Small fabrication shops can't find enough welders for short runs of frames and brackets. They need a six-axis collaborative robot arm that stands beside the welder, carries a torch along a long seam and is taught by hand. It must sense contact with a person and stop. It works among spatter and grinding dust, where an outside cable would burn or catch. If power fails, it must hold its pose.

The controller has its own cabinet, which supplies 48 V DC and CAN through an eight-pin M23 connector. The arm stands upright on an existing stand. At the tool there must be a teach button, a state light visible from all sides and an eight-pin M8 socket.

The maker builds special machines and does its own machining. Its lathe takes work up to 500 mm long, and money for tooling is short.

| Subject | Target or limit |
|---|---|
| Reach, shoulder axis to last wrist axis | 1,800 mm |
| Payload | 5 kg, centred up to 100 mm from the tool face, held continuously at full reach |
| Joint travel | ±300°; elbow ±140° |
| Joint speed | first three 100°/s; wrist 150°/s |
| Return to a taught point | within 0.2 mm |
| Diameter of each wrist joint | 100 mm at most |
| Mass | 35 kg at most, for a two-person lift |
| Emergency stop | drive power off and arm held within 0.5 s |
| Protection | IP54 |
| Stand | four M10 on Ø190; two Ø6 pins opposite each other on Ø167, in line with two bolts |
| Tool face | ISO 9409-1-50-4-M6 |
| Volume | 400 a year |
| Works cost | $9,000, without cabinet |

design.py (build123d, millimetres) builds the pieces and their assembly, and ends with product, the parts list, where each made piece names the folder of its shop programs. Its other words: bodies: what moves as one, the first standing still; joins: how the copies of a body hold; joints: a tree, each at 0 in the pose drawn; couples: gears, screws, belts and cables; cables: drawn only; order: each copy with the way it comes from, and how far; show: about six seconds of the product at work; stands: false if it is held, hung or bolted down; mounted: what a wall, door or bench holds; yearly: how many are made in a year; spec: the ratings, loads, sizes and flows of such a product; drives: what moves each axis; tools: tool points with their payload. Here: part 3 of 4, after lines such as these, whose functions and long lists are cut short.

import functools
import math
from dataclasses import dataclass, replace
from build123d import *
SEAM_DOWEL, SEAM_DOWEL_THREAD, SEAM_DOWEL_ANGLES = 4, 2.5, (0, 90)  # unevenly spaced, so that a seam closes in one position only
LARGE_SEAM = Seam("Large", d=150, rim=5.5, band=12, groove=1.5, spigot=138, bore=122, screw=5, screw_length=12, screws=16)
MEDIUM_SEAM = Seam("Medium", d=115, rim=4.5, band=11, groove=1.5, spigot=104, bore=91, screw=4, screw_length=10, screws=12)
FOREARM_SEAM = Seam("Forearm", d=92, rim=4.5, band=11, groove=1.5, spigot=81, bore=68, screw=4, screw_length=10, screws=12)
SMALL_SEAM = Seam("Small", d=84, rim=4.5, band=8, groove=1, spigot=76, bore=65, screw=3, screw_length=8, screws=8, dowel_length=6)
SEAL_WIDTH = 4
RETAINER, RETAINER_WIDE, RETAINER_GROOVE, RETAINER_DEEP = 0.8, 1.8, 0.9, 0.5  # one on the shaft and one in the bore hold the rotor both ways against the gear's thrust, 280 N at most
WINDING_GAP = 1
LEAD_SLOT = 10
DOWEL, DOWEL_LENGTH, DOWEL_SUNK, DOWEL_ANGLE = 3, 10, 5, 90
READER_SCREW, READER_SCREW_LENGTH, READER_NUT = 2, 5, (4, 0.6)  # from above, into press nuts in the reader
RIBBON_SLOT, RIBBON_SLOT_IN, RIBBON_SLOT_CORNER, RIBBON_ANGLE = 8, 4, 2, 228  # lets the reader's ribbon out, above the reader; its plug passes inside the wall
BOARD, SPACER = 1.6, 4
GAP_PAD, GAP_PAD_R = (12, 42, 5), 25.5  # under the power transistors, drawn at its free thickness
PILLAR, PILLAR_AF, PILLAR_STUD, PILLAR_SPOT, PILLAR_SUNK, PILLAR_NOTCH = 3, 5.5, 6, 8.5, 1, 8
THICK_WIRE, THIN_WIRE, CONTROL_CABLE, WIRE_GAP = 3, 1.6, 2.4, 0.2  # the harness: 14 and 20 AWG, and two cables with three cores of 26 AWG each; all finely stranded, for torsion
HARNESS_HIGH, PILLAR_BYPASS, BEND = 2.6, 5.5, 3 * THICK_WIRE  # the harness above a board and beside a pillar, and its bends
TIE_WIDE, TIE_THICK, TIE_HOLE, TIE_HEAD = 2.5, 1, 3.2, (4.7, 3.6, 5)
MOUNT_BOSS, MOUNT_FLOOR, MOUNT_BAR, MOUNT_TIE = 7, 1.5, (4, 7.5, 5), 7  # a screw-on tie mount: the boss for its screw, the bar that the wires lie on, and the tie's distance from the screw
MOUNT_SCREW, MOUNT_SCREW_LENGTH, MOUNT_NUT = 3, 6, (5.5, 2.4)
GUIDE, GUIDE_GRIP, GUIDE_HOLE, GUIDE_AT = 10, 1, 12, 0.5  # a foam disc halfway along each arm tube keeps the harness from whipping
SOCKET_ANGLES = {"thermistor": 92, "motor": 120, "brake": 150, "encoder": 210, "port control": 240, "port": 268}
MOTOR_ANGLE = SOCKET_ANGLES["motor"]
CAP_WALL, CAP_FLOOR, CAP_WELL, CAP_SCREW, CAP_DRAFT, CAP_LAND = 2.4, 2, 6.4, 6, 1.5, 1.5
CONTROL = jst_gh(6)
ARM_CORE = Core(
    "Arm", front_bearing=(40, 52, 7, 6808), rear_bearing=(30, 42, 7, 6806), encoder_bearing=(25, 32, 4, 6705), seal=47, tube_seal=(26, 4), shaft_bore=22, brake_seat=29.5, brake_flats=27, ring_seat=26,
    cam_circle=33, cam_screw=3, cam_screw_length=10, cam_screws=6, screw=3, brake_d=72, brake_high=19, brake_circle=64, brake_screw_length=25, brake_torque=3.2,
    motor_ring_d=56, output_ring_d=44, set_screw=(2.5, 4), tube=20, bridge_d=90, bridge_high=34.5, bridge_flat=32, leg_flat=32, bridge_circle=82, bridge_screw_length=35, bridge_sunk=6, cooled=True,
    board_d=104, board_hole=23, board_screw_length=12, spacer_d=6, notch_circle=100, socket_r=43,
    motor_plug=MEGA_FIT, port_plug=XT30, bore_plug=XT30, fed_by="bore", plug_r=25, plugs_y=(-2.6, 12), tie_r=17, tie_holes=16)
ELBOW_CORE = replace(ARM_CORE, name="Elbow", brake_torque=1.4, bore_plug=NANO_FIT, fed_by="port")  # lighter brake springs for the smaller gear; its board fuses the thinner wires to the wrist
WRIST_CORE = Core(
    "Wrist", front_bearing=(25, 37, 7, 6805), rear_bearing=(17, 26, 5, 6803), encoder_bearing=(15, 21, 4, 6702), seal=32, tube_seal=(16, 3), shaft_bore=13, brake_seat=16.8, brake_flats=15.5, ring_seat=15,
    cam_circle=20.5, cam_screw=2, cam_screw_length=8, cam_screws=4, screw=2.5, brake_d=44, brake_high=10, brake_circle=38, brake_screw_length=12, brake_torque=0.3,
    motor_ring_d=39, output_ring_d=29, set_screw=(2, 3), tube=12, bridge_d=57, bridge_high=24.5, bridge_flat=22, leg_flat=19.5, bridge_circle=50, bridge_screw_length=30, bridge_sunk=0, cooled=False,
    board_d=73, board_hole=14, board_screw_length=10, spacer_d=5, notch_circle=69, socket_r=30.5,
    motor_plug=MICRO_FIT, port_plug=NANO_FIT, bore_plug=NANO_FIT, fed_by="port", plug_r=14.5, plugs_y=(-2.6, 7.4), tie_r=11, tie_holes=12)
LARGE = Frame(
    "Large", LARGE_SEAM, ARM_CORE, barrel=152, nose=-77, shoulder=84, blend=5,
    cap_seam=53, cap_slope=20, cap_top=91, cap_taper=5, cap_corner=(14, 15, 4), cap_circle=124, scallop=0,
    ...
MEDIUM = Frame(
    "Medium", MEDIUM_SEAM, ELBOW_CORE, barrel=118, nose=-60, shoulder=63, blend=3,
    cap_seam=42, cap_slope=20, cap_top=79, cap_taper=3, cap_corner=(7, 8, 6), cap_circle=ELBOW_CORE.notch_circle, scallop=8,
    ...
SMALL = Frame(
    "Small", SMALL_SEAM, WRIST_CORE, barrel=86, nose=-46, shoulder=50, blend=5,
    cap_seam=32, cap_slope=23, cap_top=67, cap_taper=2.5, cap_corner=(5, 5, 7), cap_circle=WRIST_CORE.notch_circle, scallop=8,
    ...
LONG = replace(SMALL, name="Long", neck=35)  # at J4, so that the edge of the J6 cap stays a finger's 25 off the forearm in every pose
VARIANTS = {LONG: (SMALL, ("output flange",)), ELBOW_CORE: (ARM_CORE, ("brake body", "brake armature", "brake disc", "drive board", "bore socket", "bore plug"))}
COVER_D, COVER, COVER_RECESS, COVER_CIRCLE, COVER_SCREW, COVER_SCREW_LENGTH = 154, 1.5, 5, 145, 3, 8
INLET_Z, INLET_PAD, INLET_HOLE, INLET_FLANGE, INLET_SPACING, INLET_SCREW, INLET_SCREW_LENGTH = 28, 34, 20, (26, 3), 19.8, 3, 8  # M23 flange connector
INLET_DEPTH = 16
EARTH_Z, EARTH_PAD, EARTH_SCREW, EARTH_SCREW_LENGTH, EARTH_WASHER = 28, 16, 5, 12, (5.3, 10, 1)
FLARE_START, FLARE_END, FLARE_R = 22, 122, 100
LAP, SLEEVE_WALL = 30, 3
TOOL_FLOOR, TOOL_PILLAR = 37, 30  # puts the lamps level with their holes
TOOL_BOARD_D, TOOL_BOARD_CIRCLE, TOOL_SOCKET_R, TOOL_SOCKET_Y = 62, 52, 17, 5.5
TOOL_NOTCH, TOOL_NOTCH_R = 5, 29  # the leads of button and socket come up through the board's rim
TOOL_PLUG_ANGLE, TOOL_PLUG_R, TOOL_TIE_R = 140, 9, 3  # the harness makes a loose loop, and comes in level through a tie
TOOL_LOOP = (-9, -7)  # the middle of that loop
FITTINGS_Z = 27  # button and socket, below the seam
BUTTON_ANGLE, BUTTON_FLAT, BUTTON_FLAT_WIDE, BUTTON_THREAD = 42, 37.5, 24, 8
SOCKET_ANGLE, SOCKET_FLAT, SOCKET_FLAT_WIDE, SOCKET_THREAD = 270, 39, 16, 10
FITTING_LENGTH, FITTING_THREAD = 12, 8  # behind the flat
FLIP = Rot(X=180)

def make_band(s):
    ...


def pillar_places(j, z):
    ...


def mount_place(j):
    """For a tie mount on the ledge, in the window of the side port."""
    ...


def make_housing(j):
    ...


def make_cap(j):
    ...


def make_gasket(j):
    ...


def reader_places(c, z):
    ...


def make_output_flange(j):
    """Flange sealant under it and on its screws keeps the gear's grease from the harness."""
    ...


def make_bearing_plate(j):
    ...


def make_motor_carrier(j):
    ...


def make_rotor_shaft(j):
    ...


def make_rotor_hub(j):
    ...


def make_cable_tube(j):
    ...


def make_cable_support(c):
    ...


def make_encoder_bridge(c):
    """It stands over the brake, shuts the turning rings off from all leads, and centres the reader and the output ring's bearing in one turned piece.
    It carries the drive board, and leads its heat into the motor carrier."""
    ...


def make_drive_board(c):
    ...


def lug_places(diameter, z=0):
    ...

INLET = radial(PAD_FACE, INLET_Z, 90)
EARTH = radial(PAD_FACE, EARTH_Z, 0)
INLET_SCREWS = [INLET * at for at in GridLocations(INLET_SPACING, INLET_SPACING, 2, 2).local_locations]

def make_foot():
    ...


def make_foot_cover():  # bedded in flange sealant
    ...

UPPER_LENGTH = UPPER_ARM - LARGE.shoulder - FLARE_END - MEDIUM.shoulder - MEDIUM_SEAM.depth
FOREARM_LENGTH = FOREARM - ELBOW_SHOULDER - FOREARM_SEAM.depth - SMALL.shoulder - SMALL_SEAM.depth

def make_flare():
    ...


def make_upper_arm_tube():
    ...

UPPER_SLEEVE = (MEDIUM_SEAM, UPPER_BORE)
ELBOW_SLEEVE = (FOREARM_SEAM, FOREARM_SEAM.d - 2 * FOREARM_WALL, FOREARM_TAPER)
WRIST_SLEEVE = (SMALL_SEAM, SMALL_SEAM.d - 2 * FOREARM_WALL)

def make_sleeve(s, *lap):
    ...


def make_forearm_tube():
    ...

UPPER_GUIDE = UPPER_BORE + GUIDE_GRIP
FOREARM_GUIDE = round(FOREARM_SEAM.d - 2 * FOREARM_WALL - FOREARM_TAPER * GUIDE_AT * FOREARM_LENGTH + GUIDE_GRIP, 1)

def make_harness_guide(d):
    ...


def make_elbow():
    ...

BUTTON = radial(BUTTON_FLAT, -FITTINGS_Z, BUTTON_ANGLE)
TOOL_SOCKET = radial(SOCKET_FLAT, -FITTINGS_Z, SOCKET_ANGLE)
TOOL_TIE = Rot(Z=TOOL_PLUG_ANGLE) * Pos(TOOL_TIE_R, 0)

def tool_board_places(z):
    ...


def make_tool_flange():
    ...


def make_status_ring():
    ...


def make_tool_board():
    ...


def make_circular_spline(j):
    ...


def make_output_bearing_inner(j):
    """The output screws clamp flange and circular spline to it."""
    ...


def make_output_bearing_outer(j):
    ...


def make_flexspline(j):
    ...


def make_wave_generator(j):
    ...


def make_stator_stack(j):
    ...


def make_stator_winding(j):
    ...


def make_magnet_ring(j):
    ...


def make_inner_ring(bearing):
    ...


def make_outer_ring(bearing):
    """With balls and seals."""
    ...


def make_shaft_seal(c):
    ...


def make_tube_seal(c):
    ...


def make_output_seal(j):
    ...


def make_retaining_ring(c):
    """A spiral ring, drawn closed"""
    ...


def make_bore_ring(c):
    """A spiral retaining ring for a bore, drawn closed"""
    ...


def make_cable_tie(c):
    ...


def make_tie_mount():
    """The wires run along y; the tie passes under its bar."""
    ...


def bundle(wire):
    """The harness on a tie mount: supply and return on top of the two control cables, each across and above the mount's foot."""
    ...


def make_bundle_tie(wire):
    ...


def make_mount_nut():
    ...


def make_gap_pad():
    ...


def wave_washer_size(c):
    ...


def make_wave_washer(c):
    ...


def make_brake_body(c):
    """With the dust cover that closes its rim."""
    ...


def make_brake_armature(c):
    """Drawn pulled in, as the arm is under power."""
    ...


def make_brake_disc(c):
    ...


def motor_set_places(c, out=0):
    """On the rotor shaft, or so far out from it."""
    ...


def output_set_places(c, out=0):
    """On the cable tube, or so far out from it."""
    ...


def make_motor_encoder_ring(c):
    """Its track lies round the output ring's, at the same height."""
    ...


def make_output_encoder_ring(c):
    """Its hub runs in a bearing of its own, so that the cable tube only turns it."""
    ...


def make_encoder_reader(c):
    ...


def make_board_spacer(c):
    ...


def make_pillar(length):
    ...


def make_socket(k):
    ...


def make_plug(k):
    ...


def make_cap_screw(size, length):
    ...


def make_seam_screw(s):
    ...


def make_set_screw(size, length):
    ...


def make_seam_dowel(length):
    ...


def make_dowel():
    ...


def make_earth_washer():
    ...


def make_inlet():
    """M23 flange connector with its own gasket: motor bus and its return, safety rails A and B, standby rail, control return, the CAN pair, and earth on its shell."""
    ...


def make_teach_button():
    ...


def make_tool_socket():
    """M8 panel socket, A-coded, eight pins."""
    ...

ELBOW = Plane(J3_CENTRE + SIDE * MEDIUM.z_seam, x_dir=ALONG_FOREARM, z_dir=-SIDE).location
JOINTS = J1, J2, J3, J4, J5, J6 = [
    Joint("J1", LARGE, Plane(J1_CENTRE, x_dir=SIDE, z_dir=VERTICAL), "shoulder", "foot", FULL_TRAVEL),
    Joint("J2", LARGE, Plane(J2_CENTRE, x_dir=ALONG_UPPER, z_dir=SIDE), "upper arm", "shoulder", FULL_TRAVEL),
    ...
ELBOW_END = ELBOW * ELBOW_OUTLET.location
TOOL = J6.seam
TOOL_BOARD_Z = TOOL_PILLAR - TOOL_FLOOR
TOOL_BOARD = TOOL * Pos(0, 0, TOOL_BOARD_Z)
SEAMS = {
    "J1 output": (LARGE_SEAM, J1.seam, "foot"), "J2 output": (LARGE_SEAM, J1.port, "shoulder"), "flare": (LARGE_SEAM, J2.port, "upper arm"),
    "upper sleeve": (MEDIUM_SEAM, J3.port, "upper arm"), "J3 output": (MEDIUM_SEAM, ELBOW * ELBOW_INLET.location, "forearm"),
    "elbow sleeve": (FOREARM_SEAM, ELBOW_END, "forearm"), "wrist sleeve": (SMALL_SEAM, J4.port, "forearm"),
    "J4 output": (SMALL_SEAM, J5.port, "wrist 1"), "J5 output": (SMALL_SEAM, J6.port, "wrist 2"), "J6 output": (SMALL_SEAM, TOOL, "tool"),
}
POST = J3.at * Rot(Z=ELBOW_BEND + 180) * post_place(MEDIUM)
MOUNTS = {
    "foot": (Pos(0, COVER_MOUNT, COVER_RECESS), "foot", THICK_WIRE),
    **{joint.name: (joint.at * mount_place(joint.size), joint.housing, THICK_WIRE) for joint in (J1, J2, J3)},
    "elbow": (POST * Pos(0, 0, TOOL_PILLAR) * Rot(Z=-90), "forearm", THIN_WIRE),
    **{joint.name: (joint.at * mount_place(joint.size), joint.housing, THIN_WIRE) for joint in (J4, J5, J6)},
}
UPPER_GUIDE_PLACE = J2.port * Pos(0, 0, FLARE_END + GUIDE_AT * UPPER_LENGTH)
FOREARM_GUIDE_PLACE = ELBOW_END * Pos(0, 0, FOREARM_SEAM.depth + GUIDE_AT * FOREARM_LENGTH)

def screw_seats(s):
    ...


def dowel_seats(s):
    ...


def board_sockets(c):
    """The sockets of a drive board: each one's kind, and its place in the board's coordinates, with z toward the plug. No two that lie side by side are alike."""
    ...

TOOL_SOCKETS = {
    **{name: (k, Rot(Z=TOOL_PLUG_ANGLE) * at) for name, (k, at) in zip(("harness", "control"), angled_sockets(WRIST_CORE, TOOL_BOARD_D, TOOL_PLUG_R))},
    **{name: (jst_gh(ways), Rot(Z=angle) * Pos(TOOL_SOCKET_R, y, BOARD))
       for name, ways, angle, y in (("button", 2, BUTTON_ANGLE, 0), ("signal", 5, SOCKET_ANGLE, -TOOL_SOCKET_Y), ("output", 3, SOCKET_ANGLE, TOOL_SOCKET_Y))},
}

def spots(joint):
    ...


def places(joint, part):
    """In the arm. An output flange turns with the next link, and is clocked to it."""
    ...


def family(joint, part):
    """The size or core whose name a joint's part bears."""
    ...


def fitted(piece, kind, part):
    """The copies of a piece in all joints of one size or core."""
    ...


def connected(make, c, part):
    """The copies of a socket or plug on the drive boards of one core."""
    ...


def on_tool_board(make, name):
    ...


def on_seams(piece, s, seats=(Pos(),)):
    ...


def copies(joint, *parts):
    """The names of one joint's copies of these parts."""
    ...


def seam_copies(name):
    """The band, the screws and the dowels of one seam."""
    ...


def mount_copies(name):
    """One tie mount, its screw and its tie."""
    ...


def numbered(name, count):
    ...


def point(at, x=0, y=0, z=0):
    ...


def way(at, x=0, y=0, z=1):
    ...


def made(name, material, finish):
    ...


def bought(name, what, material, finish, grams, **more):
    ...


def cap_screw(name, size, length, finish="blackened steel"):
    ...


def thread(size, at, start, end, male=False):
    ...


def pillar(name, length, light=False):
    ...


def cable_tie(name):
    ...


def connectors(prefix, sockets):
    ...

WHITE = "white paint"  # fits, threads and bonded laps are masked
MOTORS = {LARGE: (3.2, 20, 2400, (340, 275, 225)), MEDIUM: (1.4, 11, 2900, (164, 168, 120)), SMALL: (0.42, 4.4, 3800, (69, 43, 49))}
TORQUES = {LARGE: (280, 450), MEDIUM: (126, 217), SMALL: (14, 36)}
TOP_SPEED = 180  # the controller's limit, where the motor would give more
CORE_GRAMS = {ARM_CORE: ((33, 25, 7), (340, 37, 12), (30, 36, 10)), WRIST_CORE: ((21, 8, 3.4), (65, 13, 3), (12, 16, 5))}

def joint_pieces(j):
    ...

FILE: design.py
def core_pieces(c):
    n, (base, own), (size, length) = c.name, VARIANTS.get(c, (c, ())), c.set_screw
    (bearing_grams, brake_grams, encoder_grams), pieces = CORE_GRAMS[base], connectors(n, board_sockets(c))
    brake = f"spring-applied brake {c.brake_torque} N m, 48 V, thin type with hollow hub and dust cover, {c.brake_d} x {c.brake_high}"
    for end, (bore, outside, wide, number), weight in zip(("front", "rear", "encoder"), (c.front_bearing, c.rear_bearing, c.encoder_bearing), bearing_grams):
        for ring, share in (("inner", 0.35), ("outer", 0.65)):
            pieces |= bought(f"{n} {end} {ring} ring", f"sealed ball bearing {number}-2RS, {bore} x {outside} x {wide}", "bearing steel", "bright steel", round(weight * share, 1))
    pieces |= {
        f"{n} dowel": {"bought": f"ISO2338 {DOWEL}x{DOWEL_LENGTH}"}, **{f"{n} {ring} ring screw": {"bought": f"ISO4026 M{size}x{length}"} for ring in ("motor", "output")},
        **made(f"{n} encoder bridge", "aluminium 6061-T6", "aluminium"), **made(f"{n} drive board", "FR4", "green"), **made(f"{n} cable support", "acetal (POM)", "black plastic"),
        **bought(f"{n} shaft seal", f"rotary shaft seal {c.front_bearing[0]} x {c.seal} x {SEAL_WIDTH}, type G, nbr", "rubber NBR", "black rubber", round(c.seal / 14, 1)),
        **bought(f"{n} tube seal", "rotary shaft seal {} x {} x {}, type G, nbr".format(c.tube, *c.tube_seal), "rubber NBR", "black rubber", round(c.tube / 12, 1)),
        **bought(f"{n} retaining ring", f"spiral retaining ring for a shaft of {c.front_bearing[0]}, {RETAINER} thick", "spring steel", "blackened steel", round(c.front_bearing[0] / 28, 1), flexible=True),
        **bought(f"{n} bore ring", f"spiral retaining ring for a bore of {c.front_bearing[1]}, {RETAINER} thick", "spring steel", "blackened steel", round(c.front_bearing[1] / 28, 1), flexible=True),
        **cable_tie(f"{n} cable tie"),
        **bought(f"{n} cap screw", f"sealing socket cap screw M{PILLAR} x {CAP_SCREW}, O-ring under the head, locking patch", "stainless steel 304", "stainless steel", 0.7,
                 threads=[thread(PILLAR, Pos(), 0, -CAP_SCREW, male=True)]),
        **bought(f"{n} wave washer", "wave spring washer {:.1f} x {:.1f}, 3 mm free, 40 N".format(*wave_washer_size(c)), "spring steel", "bright steel", round(c.rear_bearing[1] / 50, 1), flexible=True),
        **bought(f"{n} brake body", brake, "mild steel S235", "zinc steel", brake_grams[0]), **bought(f"{n} brake armature", brake, "mild steel S235", "grey steel", brake_grams[1]),
        **bought(f"{n} brake disc", brake, "steel disc with linings", "black linings", brake_grams[2]),
        **bought(f"{n} motor encoder ring", f"magnetic encoder ring {c.motor_ring_d} x {c.ring_seat} on a set-screw hub, 17 bit", "aluminium 6061-T6", "black magnetic rim on aluminium", encoder_grams[0],
                 threads=[thread(size, at, 0, length + 1) for at in motor_set_places(c)]),
        **bought(f"{n} output encoder ring", f"magnetic encoder ring {c.output_ring_d} x {c.tube} on a set-screw hub, absolute 19 bit", "stainless steel 430", "black magnetic rim on steel", encoder_grams[1],
                 threads=[thread(size, at, 0, length) for at in output_set_places(c)]),
        **bought(f"{n} encoder reader", f"magnetic encoder reader for rings of {c.motor_ring_d} and {c.output_ring_d}, two heads each, non-volatile turn counter, 3.3 V, SSI", "FR4", "blue plastic", encoder_grams[2],
                 threads=[thread(READER_SCREW, at, 0, -BOARD - READER_NUT[1]) for at in reader_places(c, c.z_plate)]),
        **bought(f"{n} board spacer", f"solder-on spacer for M{c.screw}, {c.spacer_d} x {SPACER}, tinned steel", "mild steel S235", "tinned steel", round(c.spacer_d / 10, 1)),
        **(bought(f"{n} gap pad", "thermal gap pad {} x {} x {}, 5 W/mK, insulating, one side tacky".format(*GAP_PAD), "silicone", "grey rubber", 8) if c.cooled else {}),
        **cap_screw(f"{n} cam screw", c.cam_screw, c.cam_screw_length), **cap_screw(f"{n} brake screw", c.screw, c.brake_screw_length),
        **cap_screw(f"{n} reader screw", READER_SCREW, READER_SCREW_LENGTH), **cap_screw(f"{n} bridge screw", c.screw, c.bridge_screw_length), **cap_screw(f"{n} board screw", c.screw, c.board_screw_length),
    }
    return {f"{n} {part}": pieces[f"{n} {part}"] for part in own} or pieces

def link_pieces():
    pieces = {}
    for s in (LARGE_SEAM, MEDIUM_SEAM, FOREARM_SEAM, SMALL_SEAM):
        pieces |= made(f"{s.name} band", "rubber NBR", "black rubber") | {f"{s.name} seam screw": {"bought": f"ISO10642 M{s.screw}x{s.screw_length}"}}
    for name, s in (("Seam dowel", LARGE_SEAM), ("Small seam dowel", SMALL_SEAM)):
        pieces |= bought(name, f"pull-out dowel pin {SEAM_DOWEL} x {s.dowel_length}, hardened and ground, tapped M{SEAM_DOWEL_THREAD}", "bearing steel", "bright steel", round(0.08 * s.dowel_length, 1))
    for name in ("Thick bundle tie", "Thin bundle tie", "Tool cable tie"):
        pieces |= cable_tie(name)
    return {
        **pieces, **made("Foot", "aluminium A356", WHITE), **made("Foot cover", "aluminium 5052-H32", "aluminium"), **made("Elbow", "aluminium A356", WHITE),
        **made("Flare", "aluminium A356", WHITE), **made("Upper arm tube", "aluminium 6061-T6", WHITE), **made("Upper sleeve", "aluminium 6061-T6", WHITE),
        **made("Elbow sleeve", "aluminium 6061-T6", WHITE), **made("Forearm tube", "aluminium 5052-H32", WHITE), **made("Wrist sleeve", "aluminium 6061-T6", WHITE),
        **made("Tool flange", "aluminium 6061-T6", "aluminium"), **made("Tool board", "FR4", "green"), **made("Long output flange", "aluminium 6061-T6", WHITE),
        **made("Status ring", "PC", "#15171a plastic"),  # smoked, so that it is dark until the lamps shine through it
        **cap_screw("Cover screw", COVER_SCREW, COVER_SCREW_LENGTH), **cap_screw("Inlet screw", INLET_SCREW, INLET_SCREW_LENGTH),
        **cap_screw("Earth screw", EARTH_SCREW, EARTH_SCREW_LENGTH), "Earth washer": {"bought": f"ISO7089 M{EARTH_SCREW}"},
        **cap_screw("Tool board screw", PILLAR, CAP_SCREW), **pillar("Tool pillar", TOOL_PILLAR),
        **bought("Inlet connector", "circular connector M23, 8 pins, square flange, 48 V, 30 A", "zinc die casting", "nickel", 55),
        **bought("Teach button", "sealed momentary push button M8 x 0.75, 24 V, 50 mA", "PA6-GF30", "dark grey plastic", 3, threads=[thread(BUTTON_THREAD, Pos(), 0, -FITTING_THREAD, male=True)]),
        **bought("Tool connector", "circular connector M8 A, 8 pins, panel, front mount, 30 V, 1.5 A", "brass", "nickel", 7, threads=[thread(SOCKET_THREAD, Pos(), 0, -FITTING_THREAD, male=True)]),
        **connectors("Tool", TOOL_SOCKETS),
        **bought("Tie mount", f"screw-on cable tie mount for M{MOUNT_SCREW} and ties of {TIE_WIDE}, nylon", "pa66", "black plastic", 0.2),
        **cap_screw("Tie mount screw", MOUNT_SCREW, MOUNT_SCREW_LENGTH), "Tie mount nut": {"bought": f"ISO4032 M{MOUNT_SCREW}"}, **pillar("Tie mount post", TOOL_PILLAR),
        **made("Upper harness guide", "foam", "dark grey rubber"), **made("Forearm harness guide", "foam", "dark grey rubber"),
    }


ROTOR_PARTS = ("rotor shaft", "rotor hub", "magnet ring", "wave generator", "cam screw", "tube seal", "retaining ring", "front inner ring", "rear inner ring", "brake disc",
               "motor encoder ring", "motor ring screw")
OUTPUT_PARTS = ("output flange", "output screw", "circular spline", "output bearing inner ring", "cable tube", "output encoder ring", "output ring screw", "encoder inner ring")
# The piece whose spigot enters each seam
SPIGOTS = dict(zip(SEAMS, ["Foot-1", *[copies(joint, "housing")[0] for joint in (J1, J2, J3)], "Elbow-1", "Elbow-1", *[copies(joint, "housing")[0] for joint in (J4, J5, J6)], "Tool flange-1"]))


def bodies():
    listed = {
        "foot": ["Foot-1"], "shoulder": [], "upper arm": ["Flare-1", "Upper arm tube-1", "Upper harness guide-1", "Upper sleeve-1"],
        "forearm": ["Elbow-1", "Elbow sleeve-1", "Forearm tube-1", "Forearm harness guide-1", "Wrist sleeve-1", "Tie mount post-1"], "wrist 1": [], "wrist 2": [],
        "tool": ["Tool flange-1", "Status ring-1", "Teach button-1", "Tool connector-1", "Tool board-1", "Tool cable tie-1", *numbered("Tool pillar", 3), *numbered("Tool board screw", 3),
                 *[f"Tool {name} {half}-1" for name in TOOL_SOCKETS for half in ("socket", "plug")]],
    }
    for joint in JOINTS:
        listed[joint.housing] += copies(joint, *[part for part in spots(joint) if part not in ROTOR_PARTS + OUTPUT_PARTS])
        listed[joint.output] += copies(joint, *OUTPUT_PARTS)
        listed[joint.rotor] = copies(joint, *ROTOR_PARTS)
    for name, (s, at, body) in SEAMS.items():
        band, screws, dowels = seam_copies(name)
        listed[body] += [band, *screws, *dowels]
    for name, (at, body, wire) in MOUNTS.items():
        listed[body] += mount_copies(name)
    return listed


def joins(joint):
    """Glue is retaining compound; a releasable grade keeps the front bearing, which shoulder and bore ring hold, from creeping round. Gasket and gap pad have an adhesive back."""
    on_shaft = [("magnet ring", "rotor hub", "glue"), ("rotor hub", "rotor shaft", "glue")] if joint.size.hub_seat else [("magnet ring", "rotor shaft", "glue")]
    pairs = [
        *on_shaft, ("stator stack", "motor carrier", "glue"), ("cable tube", "output flange", "glue"), ("cap gasket", "housing", "glue"), ("gap pad", "encoder bridge", "glue"),
        ("output seal", "housing", "press"), ("shaft seal", "bearing plate", "press"), ("front outer ring", "bearing plate", "glue"),
        ("front inner ring", "rotor shaft", "press"), ("rear inner ring", "rotor shaft", "press"), ("encoder inner ring", "output encoder ring", "press"),
        ("tube seal", "rotor shaft", "press"), ("dowel", "housing", "press"), ("cable tie", "drive board", "tie"), ("board spacer", "drive board", "solder"),
        *[(f"{name} socket", "drive board", "solder") for name in board_sockets(joint.size.core)],
    ]
    return [[copy, *copies(joint, second), how] for first, second, how in pairs for copy in copies(joint, first)]


def hinges(joint):
    """The axis, and the rotor behind it. J1 and J2 carry their housing on their output."""
    on, moves = (joint.output, joint.housing) if joint in (J1, J2) else (joint.housing, joint.output)
    return [
        {"name": joint.name, "type": "hinge", "on": on, "moves": moves, "at": point(joint.at, z=joint.size.z_ring), "axis": way(joint.at), "range": list(joint.travel)},
        {"name": joint.rotor, "type": "hinge", "on": joint.housing, "moves": joint.rotor, "at": point(joint.at, z=joint.size.z_front), "axis": way(joint.at)},
    ]


def gearing(joint):
    """With the flexspline held, the circular spline turns with the wave generator, once in ratio + 1 turns."""
    sense, moved = (-1, "flexspline") if joint in (J1, J2) else (1, "circular spline")
    return {"follows": joint.rotor, "drive": joint.name, "ratio": sense * (joint.size.ratio + 1), "between": copies(joint, "wave generator", moved), "unit": True}


def drive(joint):
    j = family(joint, "stator stack")
    (rated, peak), speed = TORQUES[j], min(TOP_SPEED, 6 * MOTORS[j][2] // (j.ratio + 1))
    return {"joint": joint.name, "by": copies(joint, "stator stack", "magnet ring"), "rated": rated, "peak": peak, "speed": speed, "brake": True}


def stop(body, at, spot, heading):
    return [body, point(at, *spot), way(at, *heading)]


def backward(run):
    return [[body, spot, [-v for v in heading]] for body, spot, heading in reversed(run)]


def lanes(wire):
    """Return, supply and the two control cables side by side, as their pins lie in every socket: each one's number, diameter, distance from the middle, and colour."""
    sizes = (wire, wire, CONTROL_CABLE, CONTROL_CABLE)
    half = (sum(sizes) + 3 * WIRE_GAP) / 2
    return [(k, sizes[k], sum(sizes[:k]) + k * WIRE_GAP + sizes[k] / 2 - half, f"{colour} silicone") for k, colour in enumerate(("black", "red", "green", "yellow"))]


def leaves(body, board, socket, across=0):
    """Where a wire leaves a plug, so many pitches from its middle."""
    k, at = socket
    return stop(body, board * at, (0, across * k.pitch, k.mated), (0, 0, 1))


def lane_end(body, board, power, control, lane):
    return leaves(body, board, power, lane - 0.5) if lane < 2 else leaves(body, board, control, 3 * (lane - 2.5))


def mount_run(name, lane):
    """Through the tie of a mount, and over its screw."""
    at, body, wire = MOUNTS[name]
    x, z = bundle(wire)[lane]
    return [stop(body, at, (x, y, z), (0, 1, 0)) for y in (-MOUNT_TIE - TIE_WIDE, TIE_WIDE - MOUNT_TIE)]


def port_run(joint, lane, y):
    """From its plug under the board, down beside the motor, round the outside of a pillar, through the tie on the ledge, to the mouth of the side port."""
    j, body, sockets, pitch = joint.size, joint.housing, board_sockets(joint.size.core), THICK_WIRE + WIRE_GAP
    r, z, pillar = j.carrier_d / 2 + 4, j.z_pillar + PILLAR_BYPASS + (3 - lane) * pitch, pillar_places(j, 0)[-1].position
    (across, high), (angle, side) = bundle(MOUNTS[joint.name][2])[lane], (SOCKET_ANGLES["port"], 0.5 - lane) if lane < 2 else (SOCKET_ANGLES["port control"], 2.5 - lane)
    level = [*([(0, -r, z)] if lane >= 2 else []), (pillar.X, pillar.Y - PILLAR_BYPASS, z)]
    return [lane_end(body, joint.at * Pos(0, 0, j.z_board), sockets["port"], sockets["port control"], lane),
            stop(body, joint.at * Rot(Z=angle), (r, side * pitch, j.z_step), (0, 0, -1)), *[stop(body, joint.at, spot, (1, 0, 0)) for spot in level],
            *mount_run(joint.name, lane),
            stop(body, joint.at * mount_place(j), (BEND + across, BEND - across - MOUNT_TIE + TIE_WIDE, high), (1, 0, 0)),
            stop(body, joint.at, (j.shoulder + j.seam.spigot_length, y, 0), (1, 0, 0))]


def bore_run(joint, lane, y):
    """From its plug on the board, through the tie, into the cable tube, in which the wires twist, to the tube's mouth."""
    j, c, body, sockets = joint.size, joint.size.core, joint.housing, board_sockets(joint.size.core)
    top = j.z_board + BOARD + HARNESS_HIGH
    return [lane_end(body, joint.at * Pos(0, 0, j.z_board), sockets["bore"], sockets["bore control"], lane),
            *[stop(body, joint.at, (r, y, top), (-1, 0, 0)) for r in (c.tie_r, BEND)], stop(body, joint.at, (0, y, top - BEND), (0, 0, -1)),
            stop(joint.output, SEAMS[f"{joint.name} output"][1], (0, y, j.z_web - j.z_seam), (0, 0, -1))]


def guide_run(body, at, lane):
    """Through the hole of a foam guide."""
    return [stop(body, at * Rot(Z=90 * lane), (THICK_WIRE, 0, z), (0, 0, 1)) for z in (-GUIDE, 2 * GUIDE)]


def tool_run(lane, y):
    """From the mouth of the last cable tube, round a loose loop that shares the twist, through the tie to its plug on the tool board."""
    at, level, (across, high) = TOOL * Rot(Z=TOOL_PLUG_ANGLE), TOOL_BOARD_Z + BOARD + HARNESS_HIGH, bundle(THIN_WIRE)[lane]
    r, high = BEND + across, high - bundle(THIN_WIRE)[-1][1]
    loop = [stop("tool", at * Pos(*TOOL_LOOP) * Rot(Z=angle), (r, 0, z + high), (0, -1, -fall)) for angle, z, fall in ((-60, 3, 0.3), (-120, 1.5, 0.1), (-180, 0, 0.15))]
    return [stop("tool", at, (0, y, SMALL_SEAM.depth), (0, 0, -1)), *loop, stop("tool", at, (TOOL_TIE_R - TIE_WIDE, y, level), (1, 0, 0)), stop("tool", at, (TOOL_TIE_R, y, level), (1, 0, 0)),
            *backward([lane_end("tool", TOOL_BOARD, TOOL_SOCKETS["harness"], TOOL_SOCKETS["control"], lane)])]


def harness():
    """Seven sections, each a power pair and two control cables, with a power and a control plug. Behind the elbow's fuse the power wires are thinner."""
    runs = []
    for lane, d, y, finish in lanes(THICK_WIRE):
        runs += [(d, finish, run) for run in (
            bore_run(J1, lane, y) + mount_run("foot", lane) + [stop("foot", INLET, (0, y, -INLET_DEPTH), (0, 0, 1))],
            bore_run(J2, lane, y)[:-1] + backward(port_run(J1, lane, y)),
            port_run(J2, lane, y) + guide_run("upper arm", UPPER_GUIDE_PLACE, lane) + backward(port_run(J3, lane, -y)))]
    for lane, d, y, finish in lanes(THIN_WIRE):
        runs += [(d, finish, run) for run in (
            bore_run(J3, lane, y) + mount_run("elbow", lane) + [stop("forearm", ELBOW_END, (0, y, 0), (0, 0, 1))] + guide_run("forearm", FOREARM_GUIDE_PLACE, lane) + backward(port_run(J4, lane, y)),
            bore_run(J4, lane, y)[:-1] + backward(port_run(J5, lane, y)),
            bore_run(J5, lane, y)[:-1] + backward(port_run(J6, lane, y)),
            bore_run(J6, lane, y)[:-1] + tool_run(lane, y))]
    return [{"d": d, "finish": finish, "through": run} for d, finish, run in runs]


def leads(joint):
    """Motor phases, winding thermistor, brake coil and encoder, each to its plug on the joint's board."""
    j, c, body, k = joint.size, joint.size.core, joint.housing, joint.size.core.motor_plug
    into = lambda name, across=0: backward([leaves(body, joint.at * Pos(0, 0, j.z_board), board_sockets(c)[name], across)])
    motor, brake, slot = (joint.at * Rot(Z=angle) for angle in (MOTOR_ANGLE, SOCKET_ANGLES["brake"] - 8, RIBBON_ANGLE))
    winding, low, pitch = min(c.socket_r, j.stator / 2 - j.stator_rim - 1.5), j.z_wall - WINDING_GAP, j.lead + WIRE_GAP
    lean = 2 * (c.socket_r - winding) / (j.z_board - k.mated - j.z_wall)
    phases = [{"d": j.lead, "finish": f"{colour} silicone", "through": [
        stop(body, motor, (winding + row * pitch, column * pitch, low), (lean, 0, 1)), stop(body, motor, (c.socket_r + row * k.pitch, column * k.pitch, j.z_board - k.mated), (0, 0, 1))]}
        for column, colour in zip((-1, 0, 1), ("blue", "brown", "orange")) for row in [n - (j.leads - 1) / 2 for n in range(j.leads)]]
    edge = 1 - LEAD_SLOT / 2
    thermistor = {"d": 1, "finish": "white plastic", "through": [
        stop(body, motor, (winding, edge, low), (lean, 0, 1)), stop(body, motor, (c.socket_r - 1, edge, j.z_back), (0, 0, 1)), *into("thermistor")]}
    coil = [{"d": 1.1, "finish": "red silicone", "through": [stop(body, brake, (c.brake_d / 2, -side * CONTROL.pitch, j.z_back + c.brake_high - 2), (1, 0, 0)), *into("brake", side)]} for side in (-0.5, 0.5)]
    ribbon = {"d": 0.8, "finish": "grey plastic", "through": [
        *[stop(body, slot, (r, 0, j.z_back + c.z_reader + BOARD / 2), (1, 0, 0)) for r in (c.guard_bore / 2, c.bridge_flat + 1)],
        stop(body, joint.at * Rot(Z=(RIBBON_ANGLE + SOCKET_ANGLES["encoder"]) / 2), (c.socket_r - 2, 0, j.z_back + c.z_reader - 2), (1, -2, 0)), *into("encoder")]}
    return [*phases, thermistor, *coil, ribbon]


def tool_leads():
    """From the backs of button and connector, up through the board's notches, and over into their plugs."""
    runs = []
    for name, d, fitting, angle, y in (("button", 1.4, BUTTON, BUTTON_ANGLE, 0), ("signal", 1.8, TOOL_SOCKET, SOCKET_ANGLE, -1), ("output", 1.6, TOOL_SOCKET, SOCKET_ANGLE, 1)):
        at, k, bend = TOOL * Rot(Z=angle), TOOL_SOCKETS[name][0], 6
        back, top = Vector(fitting.position.X, fitting.position.Y).length - FITTING_LENGTH, TOOL_BOARD_Z + BOARD + k.mated
        runs.append({"d": d, "finish": "grey plastic", "through": [
            stop("tool", at, (back, y, -FITTINGS_Z), (-1, 0, 0)), *[stop("tool", at, (r, y, z), (0, 0, 1)) for r, z in ((back - bend, bend - FITTINGS_Z), (TOOL_NOTCH_R, TOOL_BOARD_Z), (TOOL_NOTCH_R, top))],
            stop("tool", at, ((TOOL_NOTCH_R + TOOL_SOCKET_R) / 2, y * (1 + TOOL_SOCKET_Y) / 2, top + bend), (-1, 0.4 * y, 0)), *backward([leaves("tool", TOOL_BOARD, TOOL_SOCKETS[name])])]})
    return runs


def put(names, heading, travel):
    return {"put": list(names), "from": heading, "travel": travel}


def plugged(names, at, k, board):
    """A plug goes in by its whole stroke; into an angled header, after it has come down in front of it."""
    stroke, lift = [(k.stroke + 0.5) * v for v in way(at)], [40 * v for v in way(board)]
    return {"put": names, "path": [stroke, lift]} if abs(Vector(way(at)).dot(Vector(way(board)))) < 0.5 else put(names, way(at), 40)


def mount_steps(name):
    mount, screw, tie = mount_copies(name)
    return [put([mount], way(MOUNTS[name][0]), 120), put([screw], way(MOUNTS[name][0]), 120), {"put": [tie], "in_place": "tied"}]


def joint_steps(joint):
    """One joint, built aside: first from the output end, then from the rear."""
    n, rear, front, far, sockets = joint.name, way(joint.at), way(joint.at, z=-1), 1.4 * joint.size.barrel, board_sockets(joint.size.core)
    first = lambda part: {"put": copies(joint, part)}
    behind = lambda *parts: put(copies(joint, *parts), rear, far)
    ahead = lambda *parts: put(copies(joint, *parts), front, far)
    sideways = lambda part: [put([copy], way(at), joint.size.barrel) for copy, at in zip(copies(joint, part), places(joint, part))]
    plugs = lambda names: [plugged(copies(joint, f"{name} plug"), joint.at * sockets[name][1], sockets[name][0], joint.at) for name in names]
    on_top = [name for name in sockets if name not in SOCKET_ANGLES]
    return [
        {"group": f"{n} rotor", "steps": [first("rotor shaft"), ahead("tube seal"), ahead("front inner ring", "front outer ring"), {"put": copies(joint, "retaining ring"), "in_place": "opened"}]},
        {"group": f"{n} stator", "steps": [first("motor carrier"), ahead("stator stack", "stator winding")]},
        {"group": f"{n} motor", "steps": [
            first("bearing plate"), put([f"@{n} rotor"], rear, far), {"put": copies(joint, "bore ring"), "in_place": "wound"}, ahead("shaft seal"),
            *([behind("rotor hub")] if joint.size.hub_seat else []), behind("magnet ring"), put([f"@{n} stator"], rear, far), behind("rear inner ring", "rear outer ring")]},
        {"group": f"{n} output", "steps": [first("output flange"), behind("cable tube")]},
        {"group": f"{n} ring", "steps": [first("output encoder ring"), behind("encoder inner ring", "encoder outer ring")]},
        {"group": f"{n} bridge", "steps": [first("encoder bridge"), ahead("encoder reader"), behind("reader screw")]},
        {"group": f"{n} board", "steps": [
            first("drive board"), ahead("board spacer"), ahead(*[f"{name} socket" for name in SOCKET_ANGLES]), behind(*[f"{name} socket" for name in on_top]), *plugs(SOCKET_ANGLES)]},
        {"group": n, "steps": [
            first("housing"), ahead("dowel"), put([f"@{n} motor"], front, far),
            ahead("flexspline", "output bearing outer ring", "output bearing inner ring", "circular spline", "wave generator"), ahead("gear screw"), ahead("cam screw"),
            ahead("output seal"), put([f"@{n} output"], front, far), ahead("output screw"), *mount_steps(n),
            *([put(["Tie mount post-1"], front, far), *mount_steps("elbow")] if joint.size.post else []),
            behind("wave washer"), behind("brake body", "brake armature", "brake disc"), behind("brake screw"),
            behind("motor encoder ring"), *sideways("motor ring screw"), put([f"@{n} ring"], rear, far), *sideways("output ring screw"), put([f"@{n} bridge"], rear, far), behind("bridge screw"),
            behind("cable support"), *([behind("gap pad")] if joint.size.core.cooled else []), put([f"@{n} board"], rear, far), behind("board screw"),
            *plugs(on_top), {"put": copies(joint, "cable tie"), "in_place": "tied"}, behind("cap pillar")]},
    ]


def seam_steps(name, arriving, socket_arrives=True):
    """A group comes onto a seam; then its dowels and screws go in, and its band is stretched over them."""
    (s, at, body), (band, screws, dowels) = SEAMS[name], seam_copies(name)
    return [
        put([arriving], way(at, z=1 if socket_arrives else -1), 3 * s.depth),
        *[put([pin], way(at * seat), 2 * s.screw_length) for pin, seat in zip(dowels + screws, dowel_seats(s) + screw_seats(s))],
        {"put": [band], "in_place": "opened"},
    ]


def order():
    down = [0, 0, -1]
    return [
        *[step for joint in JOINTS for step in joint_steps(joint)],
        {"group": "upper arm", "steps": [{"put": ["Flare-1"]}, put(["Upper arm tube-1"], way(J2.port), 2 * LAP),
                                         put(["Upper harness guide-1"], way(J2.port), UPPER_LENGTH), put(["Upper sleeve-1"], way(J2.port), 2 * LAP)]},
        {"group": "forearm", "steps": [{"put": ["Forearm tube-1"]}, put(["Forearm harness guide-1"], way(ELBOW_END, z=-1), FOREARM_LENGTH),
                                       put(["Elbow sleeve-1"], way(ELBOW_END, z=-1), 2 * LAP), put(["Wrist sleeve-1"], way(ELBOW_END), 2 * LAP)]},
        {"group": "foot cover", "steps": [{"put": ["Foot cover-1"]}, *mount_steps("foot"), put(["Tie mount nut-1"], down, 20)]},
        {"group": "tool board", "steps": [{"put": ["Tool board-1"]}, put([f"Tool {name} socket-1" for name in TOOL_SOCKETS], way(TOOL), 30)]},
        {"group": "tool end", "steps": [
            {"put": ["Tool flange-1"]}, put(["Teach button-1"], way(TOOL * BUTTON), 30), put(["Tool connector-1"], way(TOOL * TOOL_SOCKET), 30),
            *[put(names, way(TOOL), 80) for names in (numbered("Tool pillar", 3), ["@tool board"], numbered("Tool board screw", 3), ["Status ring-1"])],
            *[plugged([f"Tool {name} plug-1"], TOOL * at, k, TOOL) for name, (k, at) in TOOL_SOCKETS.items()], {"put": ["Tool cable tie-1"], "in_place": "tied"}]},
        {"put": ["Foot-1"]}, put(["Inlet connector-1"], way(INLET), 40), put(numbered("Inlet screw", 4), way(INLET), 40),
        put(["Earth washer-1"], way(EARTH), 20), put(["Earth screw-1"], way(EARTH), 30), put(["@foot cover"], down, 30), put(numbered("Cover screw", 4), down, 20),
        *seam_steps("J1 output", "@J1"), *seam_steps("J2 output", "@J2"), *seam_steps("flare", "@upper arm"), *seam_steps("upper sleeve", "@J3", False),
        *seam_steps("J3 output", "Elbow-1", False), *seam_steps("elbow sleeve", "@forearm"), *seam_steps("wrist sleeve", "@J4", False),
        *seam_steps("J4 output", "@J5", False), *seam_steps("J5 output", "@J6", False), *seam_steps("J6 output", "@tool end", False),
        *[put(copies(joint, part), way(joint.at), 0.8 * joint.size.barrel) for joint in JOINTS for part in ("cap gasket", "cap", "cap screw")],
    ]


if __name__ == "__main__":
    assembly = Compound(children=[
        make_foot(),  # Foot-1
        Pos(0, 0, COVER_RECESS - COVER) * make_foot_cover(),  # Foot cover-1
        *[at * FLIP * make_cap_screw(COVER_SCREW, COVER_SCREW_LENGTH) for at in lug_places(COVER_CIRCLE, COVER_RECESS - COVER)],  # Cover screw
        INLET * make_inlet(),  # Inlet connector-1
        *[at * Pos(0, 0, INLET_FLANGE[1]) * make_cap_screw(INLET_SCREW, INLET_SCREW_LENGTH) for at in INLET_SCREWS],  # Inlet screw
        EARTH * make_earth_washer(),  # Earth washer-1
        EARTH * Pos(0, 0, EARTH_WASHER[2]) * make_cap_screw(EARTH_SCREW, EARTH_SCREW_LENGTH),  # Earth screw-1
        J2.port * make_flare(),  # Flare-1
        J2.port * Pos(0, 0, FLARE_END) * make_upper_arm_tube(),  # Upper arm tube-1
        J3.port * make_sleeve(*UPPER_SLEEVE),  # Upper sleeve-1
        ELBOW * make_elbow(),  # Elbow-1
        ELBOW_END * make_sleeve(*ELBOW_SLEEVE),  # Elbow sleeve-1
        ELBOW_END * Pos(0, 0, FOREARM_SEAM.depth) * make_forearm_tube(),  # Forearm tube-1
        J4.port * make_sleeve(*WRIST_SLEEVE),  # Wrist sleeve-1
        UPPER_GUIDE_PLACE * make_harness_guide(UPPER_GUIDE),  # Upper harness guide-1
        FOREARM_GUIDE_PLACE * make_harness_guide(FOREARM_GUIDE),  # Forearm harness guide-1
        *[at * make_tie_mount() for at, body, wire in MOUNTS.values()],  # Tie mount
        *[at * Pos(0, 0, MOUNT_FLOOR) * make_cap_screw(MOUNT_SCREW, MOUNT_SCREW_LENGTH) for at, body, wire in MOUNTS.values()],  # Tie mount screw
        *[at * make_bundle_tie(wire) for at, body, wire in MOUNTS.values() if wire == THICK_WIRE],  # Thick bundle tie
        *[at * make_bundle_tie(wire) for at, body, wire in MOUNTS.values() if wire == THIN_WIRE],  # Thin bundle tie
        MOUNTS["foot"][0] * Pos(0, 0, -COVER) * FLIP * make_mount_nut(),  # Tie mount nut-1
        POST * make_pillar(TOOL_PILLAR),  # Tie mount post-1
        TOOL * make_tool_flange(),  # Tool flange-1
        TOOL * make_status_ring(),  # Status ring-1
        TOOL * BUTTON * make_teach_button(),  # Teach button-1
        TOOL * TOOL_SOCKET * make_tool_socket(),  # Tool connector-1
        *[TOOL * at * make_pillar(TOOL_PILLAR) for at in tool_board_places(-TOOL_FLOOR)],  # Tool pillar
        TOOL_BOARD * make_tool_board(),  # Tool board-1
        *[TOOL_BOARD * at * make_cap_screw(PILLAR, CAP_SCREW) for at in tool_board_places(BOARD)],  # Tool board screw
        TOOL_BOARD * TOOL_TIE * make_cable_tie(WRIST_CORE),  # Tool cable tie-1
        on_tool_board(make_socket, "harness"),  # Tool harness socket-1
        on_tool_board(make_plug, "harness"),  # Tool harness plug-1
        on_tool_board(make_socket, "control"),  # Tool control socket-1
        on_tool_board(make_plug, "control"),  # Tool control plug-1
        on_tool_board(make_socket, "button"),  # Tool button socket-1
        on_tool_board(make_plug, "button"),  # Tool button plug-1
        on_tool_board(make_socket, "signal"),  # Tool signal socket-1
        on_tool_board(make_plug, "signal"),  # Tool signal plug-1
        on_tool_board(make_socket, "output"),  # Tool output socket-1
        on_tool_board(make_plug, "output"),  # Tool output plug-1
        *[at * seat * make_seam_dowel(s.dowel_length) for s, at, body in SEAMS.values() if s is not SMALL_SEAM for seat in dowel_seats(s)],  # Seam dowel
        *on_seams(make_seam_dowel(SMALL_SEAM.dowel_length), SMALL_SEAM, dowel_seats(SMALL_SEAM)),  # Small seam dowel
        *on_seams(make_band(LARGE_SEAM), LARGE_SEAM),  # Large band
        *on_seams(make_seam_screw(LARGE_SEAM), LARGE_SEAM, screw_seats(LARGE_SEAM)),  # Large seam screw
        *on_seams(make_band(MEDIUM_SEAM), MEDIUM_SEAM),  # Medium band
        *on_seams(make_seam_screw(MEDIUM_SEAM), MEDIUM_SEAM, screw_seats(MEDIUM_SEAM)),  # Medium seam screw
        *on_seams(make_band(FOREARM_SEAM), FOREARM_SEAM),  # Forearm band
        *on_seams(make_seam_screw(FOREARM_SEAM), FOREARM_SEAM, screw_seats(FOREARM_SEAM)),  # Forearm seam screw
        *on_seams(make_band(SMALL_SEAM), SMALL_SEAM),  # Small band
        *on_seams(make_seam_screw(SMALL_SEAM), SMALL_SEAM, screw_seats(SMALL_SEAM)),  # Small seam screw
        *fitted(make_housing(LARGE), LARGE, "housing"),  # Large housing
        *fitted(make_cap(LARGE), LARGE, "cap"),  # Large cap
        *fitted(make_gasket(LARGE), LARGE, "cap gasket"),  # Large cap gasket
        *fitted(make_output_flange(LARGE), LARGE, "output flange"),  # Large output flange
        *fitted(make_output_seal(LARGE), LARGE, "output seal"),  # Large output seal
        *fitted(make_bearing_plate(LARGE), LARGE, "bearing plate"),  # Large bearing plate
        *fitted(make_motor_carrier(LARGE), LARGE, "motor carrier"),  # Large motor carrier
        *fitted(make_rotor_shaft(LARGE), LARGE, "rotor shaft"),  # Large rotor shaft
        *fitted(make_rotor_hub(LARGE), LARGE, "rotor hub"),  # Large rotor hub
        *fitted(make_cable_tube(LARGE), LARGE, "cable tube"),  # Large cable tube
        *fitted(make_circular_spline(LARGE), LARGE, "circular spline"),  # Large circular spline
        *fitted(make_output_bearing_inner(LARGE), LARGE, "output bearing inner ring"),  # Large output bearing inner ring
        *fitted(make_output_bearing_outer(LARGE), LARGE, "output bearing outer ring"),  # Large output bearing outer ring
        *fitted(make_flexspline(LARGE), LARGE, "flexspline"),  # Large flexspline
        *fitted(make_wave_generator(LARGE), LARGE, "wave generator"),  # Large wave generator
        *fitted(make_stator_stack(LARGE), LARGE, "stator stack"),  # Large stator stack
        *fitted(make_stator_winding(LARGE), LARGE, "stator winding"),  # Large stator winding
        *fitted(make_magnet_ring(LARGE), LARGE, "magnet ring"),  # Large magnet ring
        *fitted(make_cap_screw(LARGE.seam.screw, LARGE.gear_screw_length), LARGE, "gear screw"),  # Large gear screw
        *fitted(make_cap_screw(LARGE.seam.screw, LARGE.spline_screw_length), LARGE, "output screw"),  # Large output screw
        *fitted(make_pillar(LARGE.cap_pillar), LARGE, "cap pillar"),  # Large cap pillar
        *fitted(make_housing(MEDIUM), MEDIUM, "housing"),  # Medium housing
        *fitted(make_cap(MEDIUM), MEDIUM, "cap"),  # Medium cap
        *fitted(make_gasket(MEDIUM), MEDIUM, "cap gasket"),  # Medium cap gasket
        *fitted(make_output_flange(MEDIUM), MEDIUM, "output flange"),  # Medium output flange
        *fitted(make_output_seal(MEDIUM), MEDIUM, "output seal"),  # Medium output seal
        *fitted(make_bearing_plate(MEDIUM), MEDIUM, "bearing plate"),  # Medium bearing plate
        *fitted(make_motor_carrier(MEDIUM), MEDIUM, "motor carrier"),  # Medium motor carrier
        *fitted(make_rotor_shaft(MEDIUM), MEDIUM, "rotor shaft"),  # Medium rotor shaft
        *fitted(make_rotor_hub(MEDIUM), MEDIUM, "rotor hub"),  # Medium rotor hub
        *fitted(make_cable_tube(MEDIUM), MEDIUM, "cable tube"),  # Medium cable tube
        *fitted(make_circular_spline(MEDIUM), MEDIUM, "circular spline"),  # Medium circular spline
        *fitted(make_output_bearing_inner(MEDIUM), MEDIUM, "output bearing inner ring"),  # Medium output bearing inner ring
        *fitted(make_output_bearing_outer(MEDIUM), MEDIUM, "output bearing outer ring"),  # Medium output bearing outer ring
        *fitted(make_flexspline(MEDIUM), MEDIUM, "flexspline"),  # Medium flexspline
        *fitted(make_wave_generator(MEDIUM), MEDIUM, "wave generator"),  # Medium wave generator
        *fitted(make_stator_stack(MEDIUM), MEDIUM, "stator stack"),  # Medium stator stack
        *fitted(make_stator_winding(MEDIUM), MEDIUM, "stator winding"),  # Medium stator winding
        *fitted(make_magnet_ring(MEDIUM), MEDIUM, "magnet ring"),  # Medium magnet ring
        *fitted(make_cap_screw(MEDIUM.seam.screw, MEDIUM.gear_screw_length), MEDIUM, "gear screw"),  # Medium gear screw
        *fitted(make_cap_screw(MEDIUM.seam.screw, MEDIUM.spline_screw_length), MEDIUM, "output screw"),  # Medium output screw
        *fitted(make_pillar(MEDIUM.cap_pillar), MEDIUM, "cap pillar"),  # Medium cap pillar
        *fitted(make_housing(SMALL), SMALL, "housing"),  # Small housing
        *fitted(make_cap(SMALL), SMALL, "cap"),  # Small cap
        *fitted(make_gasket(SMALL), SMALL, "cap gasket"),  # Small cap gasket
        *fitted(make_output_flange(SMALL), SMALL, "output flange"),  # Small output flange
        *fitted(make_output_flange(LONG), LONG, "output flange"),  # Long output flange
        *fitted(make_output_seal(SMALL), SMALL, "output seal"),  # Small output seal
        *fitted(make_bearing_plate(SMALL), SMALL, "bearing plate"),  # Small bearing plate
        *fitted(make_motor_carrier(SMALL), SMALL, "motor carrier"),  # Small motor carrier
        *fitted(make_rotor_shaft(SMALL), SMALL, "rotor shaft"),  # Small rotor shaft
        *fitted(make_cable_tube(SMALL), SMALL, "cable tube"),  # Small cable tube
        *fitted(make_circular_spline(SMALL), SMALL, "circular spline"),  # Small circular spline
        *fitted(make_output_bearing_inner(SMALL), SMALL, "output bearing inner ring"),  # Small output bearing inner ring
        *fitted(make_output_bearing_outer(SMALL), SMALL, "output bearing outer ring"),  # Small output bearing outer ring
        *fitted(make_flexspline(SMALL), SMALL, "flexspline"),  # Small flexspline
        *fitted(make_wave_generator(SMALL), SMALL, "wave generator"),  # Small wave generator

        *fitted(make_stator_stack(SMALL), SMALL, "stator stack"),  # Small stator stack
        *fitted(make_stator_winding(SMALL), SMALL, "stator winding"),  # Small stator winding
        *fitted(make_magnet_ring(SMALL), SMALL, "magnet ring"),  # Small magnet ring
        *fitted(make_cap_screw(SMALL.seam.screw, SMALL.gear_screw_length), SMALL, "gear screw"),  # Small gear screw
        *fitted(make_cap_screw(SMALL.seam.screw, SMALL.spline_screw_length), SMALL, "output screw"),  # Small output screw
        *fitted(make_pillar(SMALL.cap_pillar), SMALL, "cap pillar"),  # Small cap pillar
        *fitted(make_dowel(), ARM_CORE, "dowel"),  # Arm dowel
        *fitted(make_shaft_seal(ARM_CORE), ARM_CORE, "shaft seal"),  # Arm shaft seal
        *fitted(make_tube_seal(ARM_CORE), ARM_CORE, "tube seal"),  # Arm tube seal
        *fitted(make_retaining_ring(ARM_CORE), ARM_CORE, "retaining ring"),  # Arm retaining ring
        *fitted(make_bore_ring(ARM_CORE), ARM_CORE, "bore ring"),  # Arm bore ring
        *fitted(make_inner_ring(ARM_CORE.front_bearing), ARM_CORE, "front inner ring"),  # Arm front inner ring
        *fitted(make_outer_ring(ARM_CORE.front_bearing), ARM_CORE, "front outer ring"),  # Arm front outer ring
        *fitted(make_inner_ring(ARM_CORE.rear_bearing), ARM_CORE, "rear inner ring"),  # Arm rear inner ring
        *fitted(make_outer_ring(ARM_CORE.rear_bearing), ARM_CORE, "rear outer ring"),  # Arm rear outer ring
        *fitted(make_wave_washer(ARM_CORE), ARM_CORE, "wave washer"),  # Arm wave washer
        *fitted(make_cap_screw(ARM_CORE.cam_screw, ARM_CORE.cam_screw_length), ARM_CORE, "cam screw"),  # Arm cam screw
        *fitted(make_brake_body(ARM_CORE), ARM_CORE, "brake body"),  # Arm brake body
        *fitted(make_brake_armature(ARM_CORE), ARM_CORE, "brake armature"),  # Arm brake armature
        *fitted(make_brake_disc(ARM_CORE), ARM_CORE, "brake disc"),  # Arm brake disc
        *fitted(make_cap_screw(ARM_CORE.screw, ARM_CORE.brake_screw_length), ARM_CORE, "brake screw"),  # Arm brake screw
        *fitted(make_motor_encoder_ring(ARM_CORE), ARM_CORE, "motor encoder ring"),  # Arm motor encoder ring
        *fitted(make_set_screw(*ARM_CORE.set_screw), ARM_CORE, "motor ring screw"),  # Arm motor ring screw
        *fitted(make_output_encoder_ring(ARM_CORE), ARM_CORE, "output encoder ring"),  # Arm output encoder ring
        *fitted(make_set_screw(*ARM_CORE.set_screw), ARM_CORE, "output ring screw"),  # Arm output ring screw
        *fitted(make_inner_ring(ARM_CORE.encoder_bearing), ARM_CORE, "encoder inner ring"),  # Arm encoder inner ring
        *fitted(make_outer_ring(ARM_CORE.encoder_bearing), ARM_CORE, "encoder outer ring"),  # Arm encoder outer ring
        *fitted(make_encoder_bridge(ARM_CORE), ARM_CORE, "encoder bridge"),  # Arm encoder bridge
        *fitted(make_cap_screw(ARM_CORE.screw, ARM_CORE.bridge_screw_length), ARM_CORE, "bridge screw"),  # Arm bridge screw
        *fitted(make_encoder_reader(ARM_CORE), ARM_CORE, "encoder reader"),  # Arm encoder reader
        *fitted(make_cap_screw(READER_SCREW, READER_SCREW_LENGTH), ARM_CORE, "reader screw"),  # Arm reader screw
        *fitted(make_gap_pad(), ARM_CORE, "gap pad"),  # Arm gap pad
        *fitted(make_drive_board(ARM_CORE), ARM_CORE, "drive board"),  # Arm drive board
        *fitted(make_board_spacer(ARM_CORE), ARM_CORE, "board spacer"),  # Arm board spacer
        *fitted(make_cap_screw(ARM_CORE.screw, ARM_CORE.board_screw_length), ARM_CORE, "board screw"),  # Arm board screw
        *fitted(make_cable_support(ARM_CORE), ARM_CORE, "cable support"),  # Arm cable support
        *fitted(make_cable_tie(ARM_CORE), ARM_CORE, "cable tie"),  # Arm cable tie
        *fitted(make_cap_screw(PILLAR, CAP_SCREW), ARM_CORE, "cap screw"),  # Arm cap screw
        *connected(make_socket, ARM_CORE, "port socket"),  # Arm port socket
        *connected(make_plug, ARM_CORE, "port plug"),  # Arm port plug
        *connected(make_socket, ARM_CORE, "port control socket"),  # Arm port control socket
        *connected(make_plug, ARM_CORE, "port control plug"),  # Arm port control plug
        *connected(make_socket, ARM_CORE, "bore socket"),  # Arm bore socket
        *connected(make_plug, ARM_CORE, "bore plug"),  # Arm bore plug
        *connected(make_socket, ARM_CORE, "bore control socket"),  # Arm bore control socket
        *connected(make_plug, ARM_CORE, "bore control plug"),  # Arm bore control plug
        *connected(make_socket, ARM_CORE, "motor socket"),  # Arm motor socket
        *connected(make_plug, ARM_CORE, "motor plug"),  # Arm motor plug
        *connected(make_socket, ARM_CORE, "thermistor socket"),  # Arm thermistor socket
        *connected(make_plug, ARM_CORE, "thermistor plug"),  # Arm thermistor plug
        *connected(make_socket, ARM_CORE, "brake socket"),  # Arm brake socket
        *connected(make_plug, ARM_CORE, "brake plug"),  # Arm brake plug
        *connected(make_socket, ARM_CORE, "encoder socket"),  # Arm encoder socket
        *connected(make_plug, ARM_CORE, "encoder plug"),  # Arm encoder plug
        *fitted(make_brake_body(ELBOW_CORE), ELBOW_CORE, "brake body"),  # Elbow brake body
        *fitted(make_brake_armature(ELBOW_CORE), ELBOW_CORE, "brake armature"),  # Elbow brake armature
        *fitted(make_brake_disc(ELBOW_CORE), ELBOW_CORE, "brake disc"),  # Elbow brake disc
        *fitted(make_drive_board(ELBOW_CORE), ELBOW_CORE, "drive board"),  # Elbow drive board
        *connected(make_socket, ELBOW_CORE, "bore socket"),  # Elbow bore socket
        *connected(make_plug, ELBOW_CORE, "bore plug"),  # Elbow bore plug
        *fitted(make_dowel(), WRIST_CORE, "dowel"),  # Wrist dowel
        *fitted(make_shaft_seal(WRIST_CORE), WRIST_CORE, "shaft seal"),  # Wrist shaft seal
        *fitted(make_tube_seal(WRIST_CORE), WRIST_CORE, "tube seal"),  # Wrist tube seal
        *fitted(make_retaining_ring(WRIST_CORE), WRIST_CORE, "retaining ring"),  # Wrist retaining ring
        *fitted(make_bore_ring(WRIST_CORE), WRIST_CORE, "bore ring"),  # Wrist bore ring
        *fitted(make_inner_ring(WRIST_CORE.front_bearing), WRIST_CORE, "front inner ring"),  # Wrist front inner ring
        *fitted(make_outer_ring(WRIST_CORE.front_bearing), WRIST_CORE, "front outer ring"),  # Wrist front outer ring
        *fitted(make_inner_ring(WRIST_CORE.rear_bearing), WRIST_CORE, "rear inner ring"),  # Wrist rear inner ring
        *fitted(make_outer_ring(WRIST_CORE.rear_bearing), WRIST_CORE, "rear outer ring"),  # Wrist rear outer ring
        *fitted(make_wave_washer(WRIST_CORE), WRIST_CORE, "wave washer"),  # Wrist wave washer
        *fitted(make_cap_screw(WRIST_CORE.cam_screw, WRIST_CORE.cam_screw_length), WRIST_CORE, "cam screw"),  # Wrist cam screw
        *fitted(make_brake_body(WRIST_CORE), WRIST_CORE, "brake body"),  # Wrist brake body
        *fitted(make_brake_armature(WRIST_CORE), WRIST_CORE, "brake armature"),  # Wrist brake armature
        *fitted(make_brake_disc(WRIST_CORE), WRIST_CORE, "brake disc"),  # Wrist brake disc
        *fitted(make_cap_screw(WRIST_CORE.screw, WRIST_CORE.brake_screw_length), WRIST_CORE, "brake screw"),  # Wrist brake screw
        *fitted(make_motor_encoder_ring(WRIST_CORE), WRIST_CORE, "motor encoder ring"),  # Wrist motor encoder ring
        *fitted(make_set_screw(*WRIST_CORE.set_screw), WRIST_CORE, "motor ring screw"),  # Wrist motor ring screw
        *fitted(make_output_encoder_ring(WRIST_CORE), WRIST_CORE, "output encoder ring"),  # Wrist output encoder ring
        *fitted(make_set_screw(*WRIST_CORE.set_screw), WRIST_CORE, "output ring screw"),  # Wrist output ring screw
        *fitted(make_inner_ring(WRIST_CORE.encoder_bearing), WRIST_CORE, "encoder inner ring"),  # Wrist encoder inner ring
        *fitted(make_outer_ring(WRIST_CORE.encoder_bearing), WRIST_CORE, "encoder outer ring"),  # Wrist encoder outer ring
        *fitted(make_encoder_bridge(WRIST_CORE), WRIST_CORE, "encoder bridge"),  # Wrist encoder bridge
        *fitted(make_cap_screw(WRIST_CORE.screw, WRIST_CORE.bridge_screw_length), WRIST_CORE, "bridge screw"),  # Wrist bridge screw
        *fitted(make_encoder_reader(WRIST_CORE), WRIST_CORE, "encoder reader"),  # Wrist encoder reader
        *fitted(make_cap_screw(READER_SCREW, READER_SCREW_LENGTH), WRIST_CORE, "reader screw"),  # Wrist reader screw
        *fitted(make_drive_board(WRIST_CORE), WRIST_CORE, "drive board"),  # Wrist drive board
        *fitted(make_board_spacer(WRIST_CORE), WRIST_CORE, "board spacer"),  # Wrist board spacer
        *fitted(make_cap_screw(WRIST_CORE.screw, WRIST_CORE.board_screw_length), WRIST_CORE, "board screw"),  # Wrist board screw
        *fitted(make_cable_support(WRIST_CORE), WRIST_CORE, "cable support"),  # Wrist cable support
        *fitted(make_cable_tie(WRIST_CORE), WRIST_CORE, "cable tie"),  # Wrist cable tie
        *fitted(make_cap_screw(PILLAR, CAP_SCREW), WRIST_CORE, "cap screw"),  # Wrist cap screw
        *connected(make_socket, WRIST_CORE, "port socket"),  # Wrist port socket
        *connected(make_plug, WRIST_CORE, "port plug"),  # Wrist port plug
        *connected(make_socket, WRIST_CORE, "port control socket"),  # Wrist port control socket
        *connected(make_plug, WRIST_CORE, "port control plug"),  # Wrist port control plug
        *connected(make_socket, WRIST_CORE, "bore socket"),  # Wrist bore socket
        *connected(make_plug, WRIST_CORE, "bore plug"),  # Wrist bore plug
        *connected(make_socket, WRIST_CORE, "bore control socket"),  # Wrist bore control socket
        *connected(make_plug, WRIST_CORE, "bore control plug"),  # Wrist bore control plug
        *connected(make_socket, WRIST_CORE, "motor socket"),  # Wrist motor socket
        *connected(make_plug, WRIST_CORE, "motor plug"),  # Wrist motor plug
        *connected(make_socket, WRIST_CORE, "thermistor socket"),  # Wrist thermistor socket
        *connected(make_plug, WRIST_CORE, "thermistor plug"),  # Wrist thermistor plug
        *connected(make_socket, WRIST_CORE, "brake socket"),  # Wrist brake socket
        *connected(make_plug, WRIST_CORE, "brake plug"),  # Wrist brake plug
        *connected(make_socket, WRIST_CORE, "encoder socket"),  # Wrist encoder socket
        *connected(make_plug, WRIST_CORE, "encoder plug"),  # Wrist encoder plug
    ])

product = {
    "name": "Six-axis collaborative welding arm, 1800 mm, 5 kg",
    "yearly": 400,
    "pieces": link_pieces() | joint_pieces(LARGE) | joint_pieces(MEDIUM) | joint_pieces(SMALL) | core_pieces(ARM_CORE) | core_pieces(ELBOW_CORE) | core_pieces(WRIST_CORE),
    "bodies": bodies(),
    "joins": [
        *[join for joint in JOINTS for join in joins(joint)],
        ["Flare-1", "Upper arm tube-1", "glue"], ["Upper sleeve-1", "Upper arm tube-1", "glue"],  # structural epoxy
        ["Elbow sleeve-1", "Forearm tube-1", "glue"], ["Wrist sleeve-1", "Forearm tube-1", "glue"],
        *[[dowel, SPIGOTS[name], "press"] for name in SEAMS for dowel in seam_copies(name)[2]],
        ["Status ring-1", "Tool flange-1", "glue"],  # clear silicone, which seals the lamps' holes
        *[[f"Tool {name} socket-1", "Tool board-1", "solder"] for name in TOOL_SOCKETS],
        *[[mount_copies(name)[2], mount_copies(name)[0], "tie"] for name in MOUNTS], ["Tool cable tie-1", "Tool board-1", "tie"],
        ["Upper harness guide-1", "Upper arm tube-1", "press"], ["Forearm harness guide-1", "Forearm tube-1", "press"],
    ],
    "joints": [hinge for joint in JOINTS for hinge in hinges(joint)],
    "couples": [gearing(joint) for joint in JOINTS],
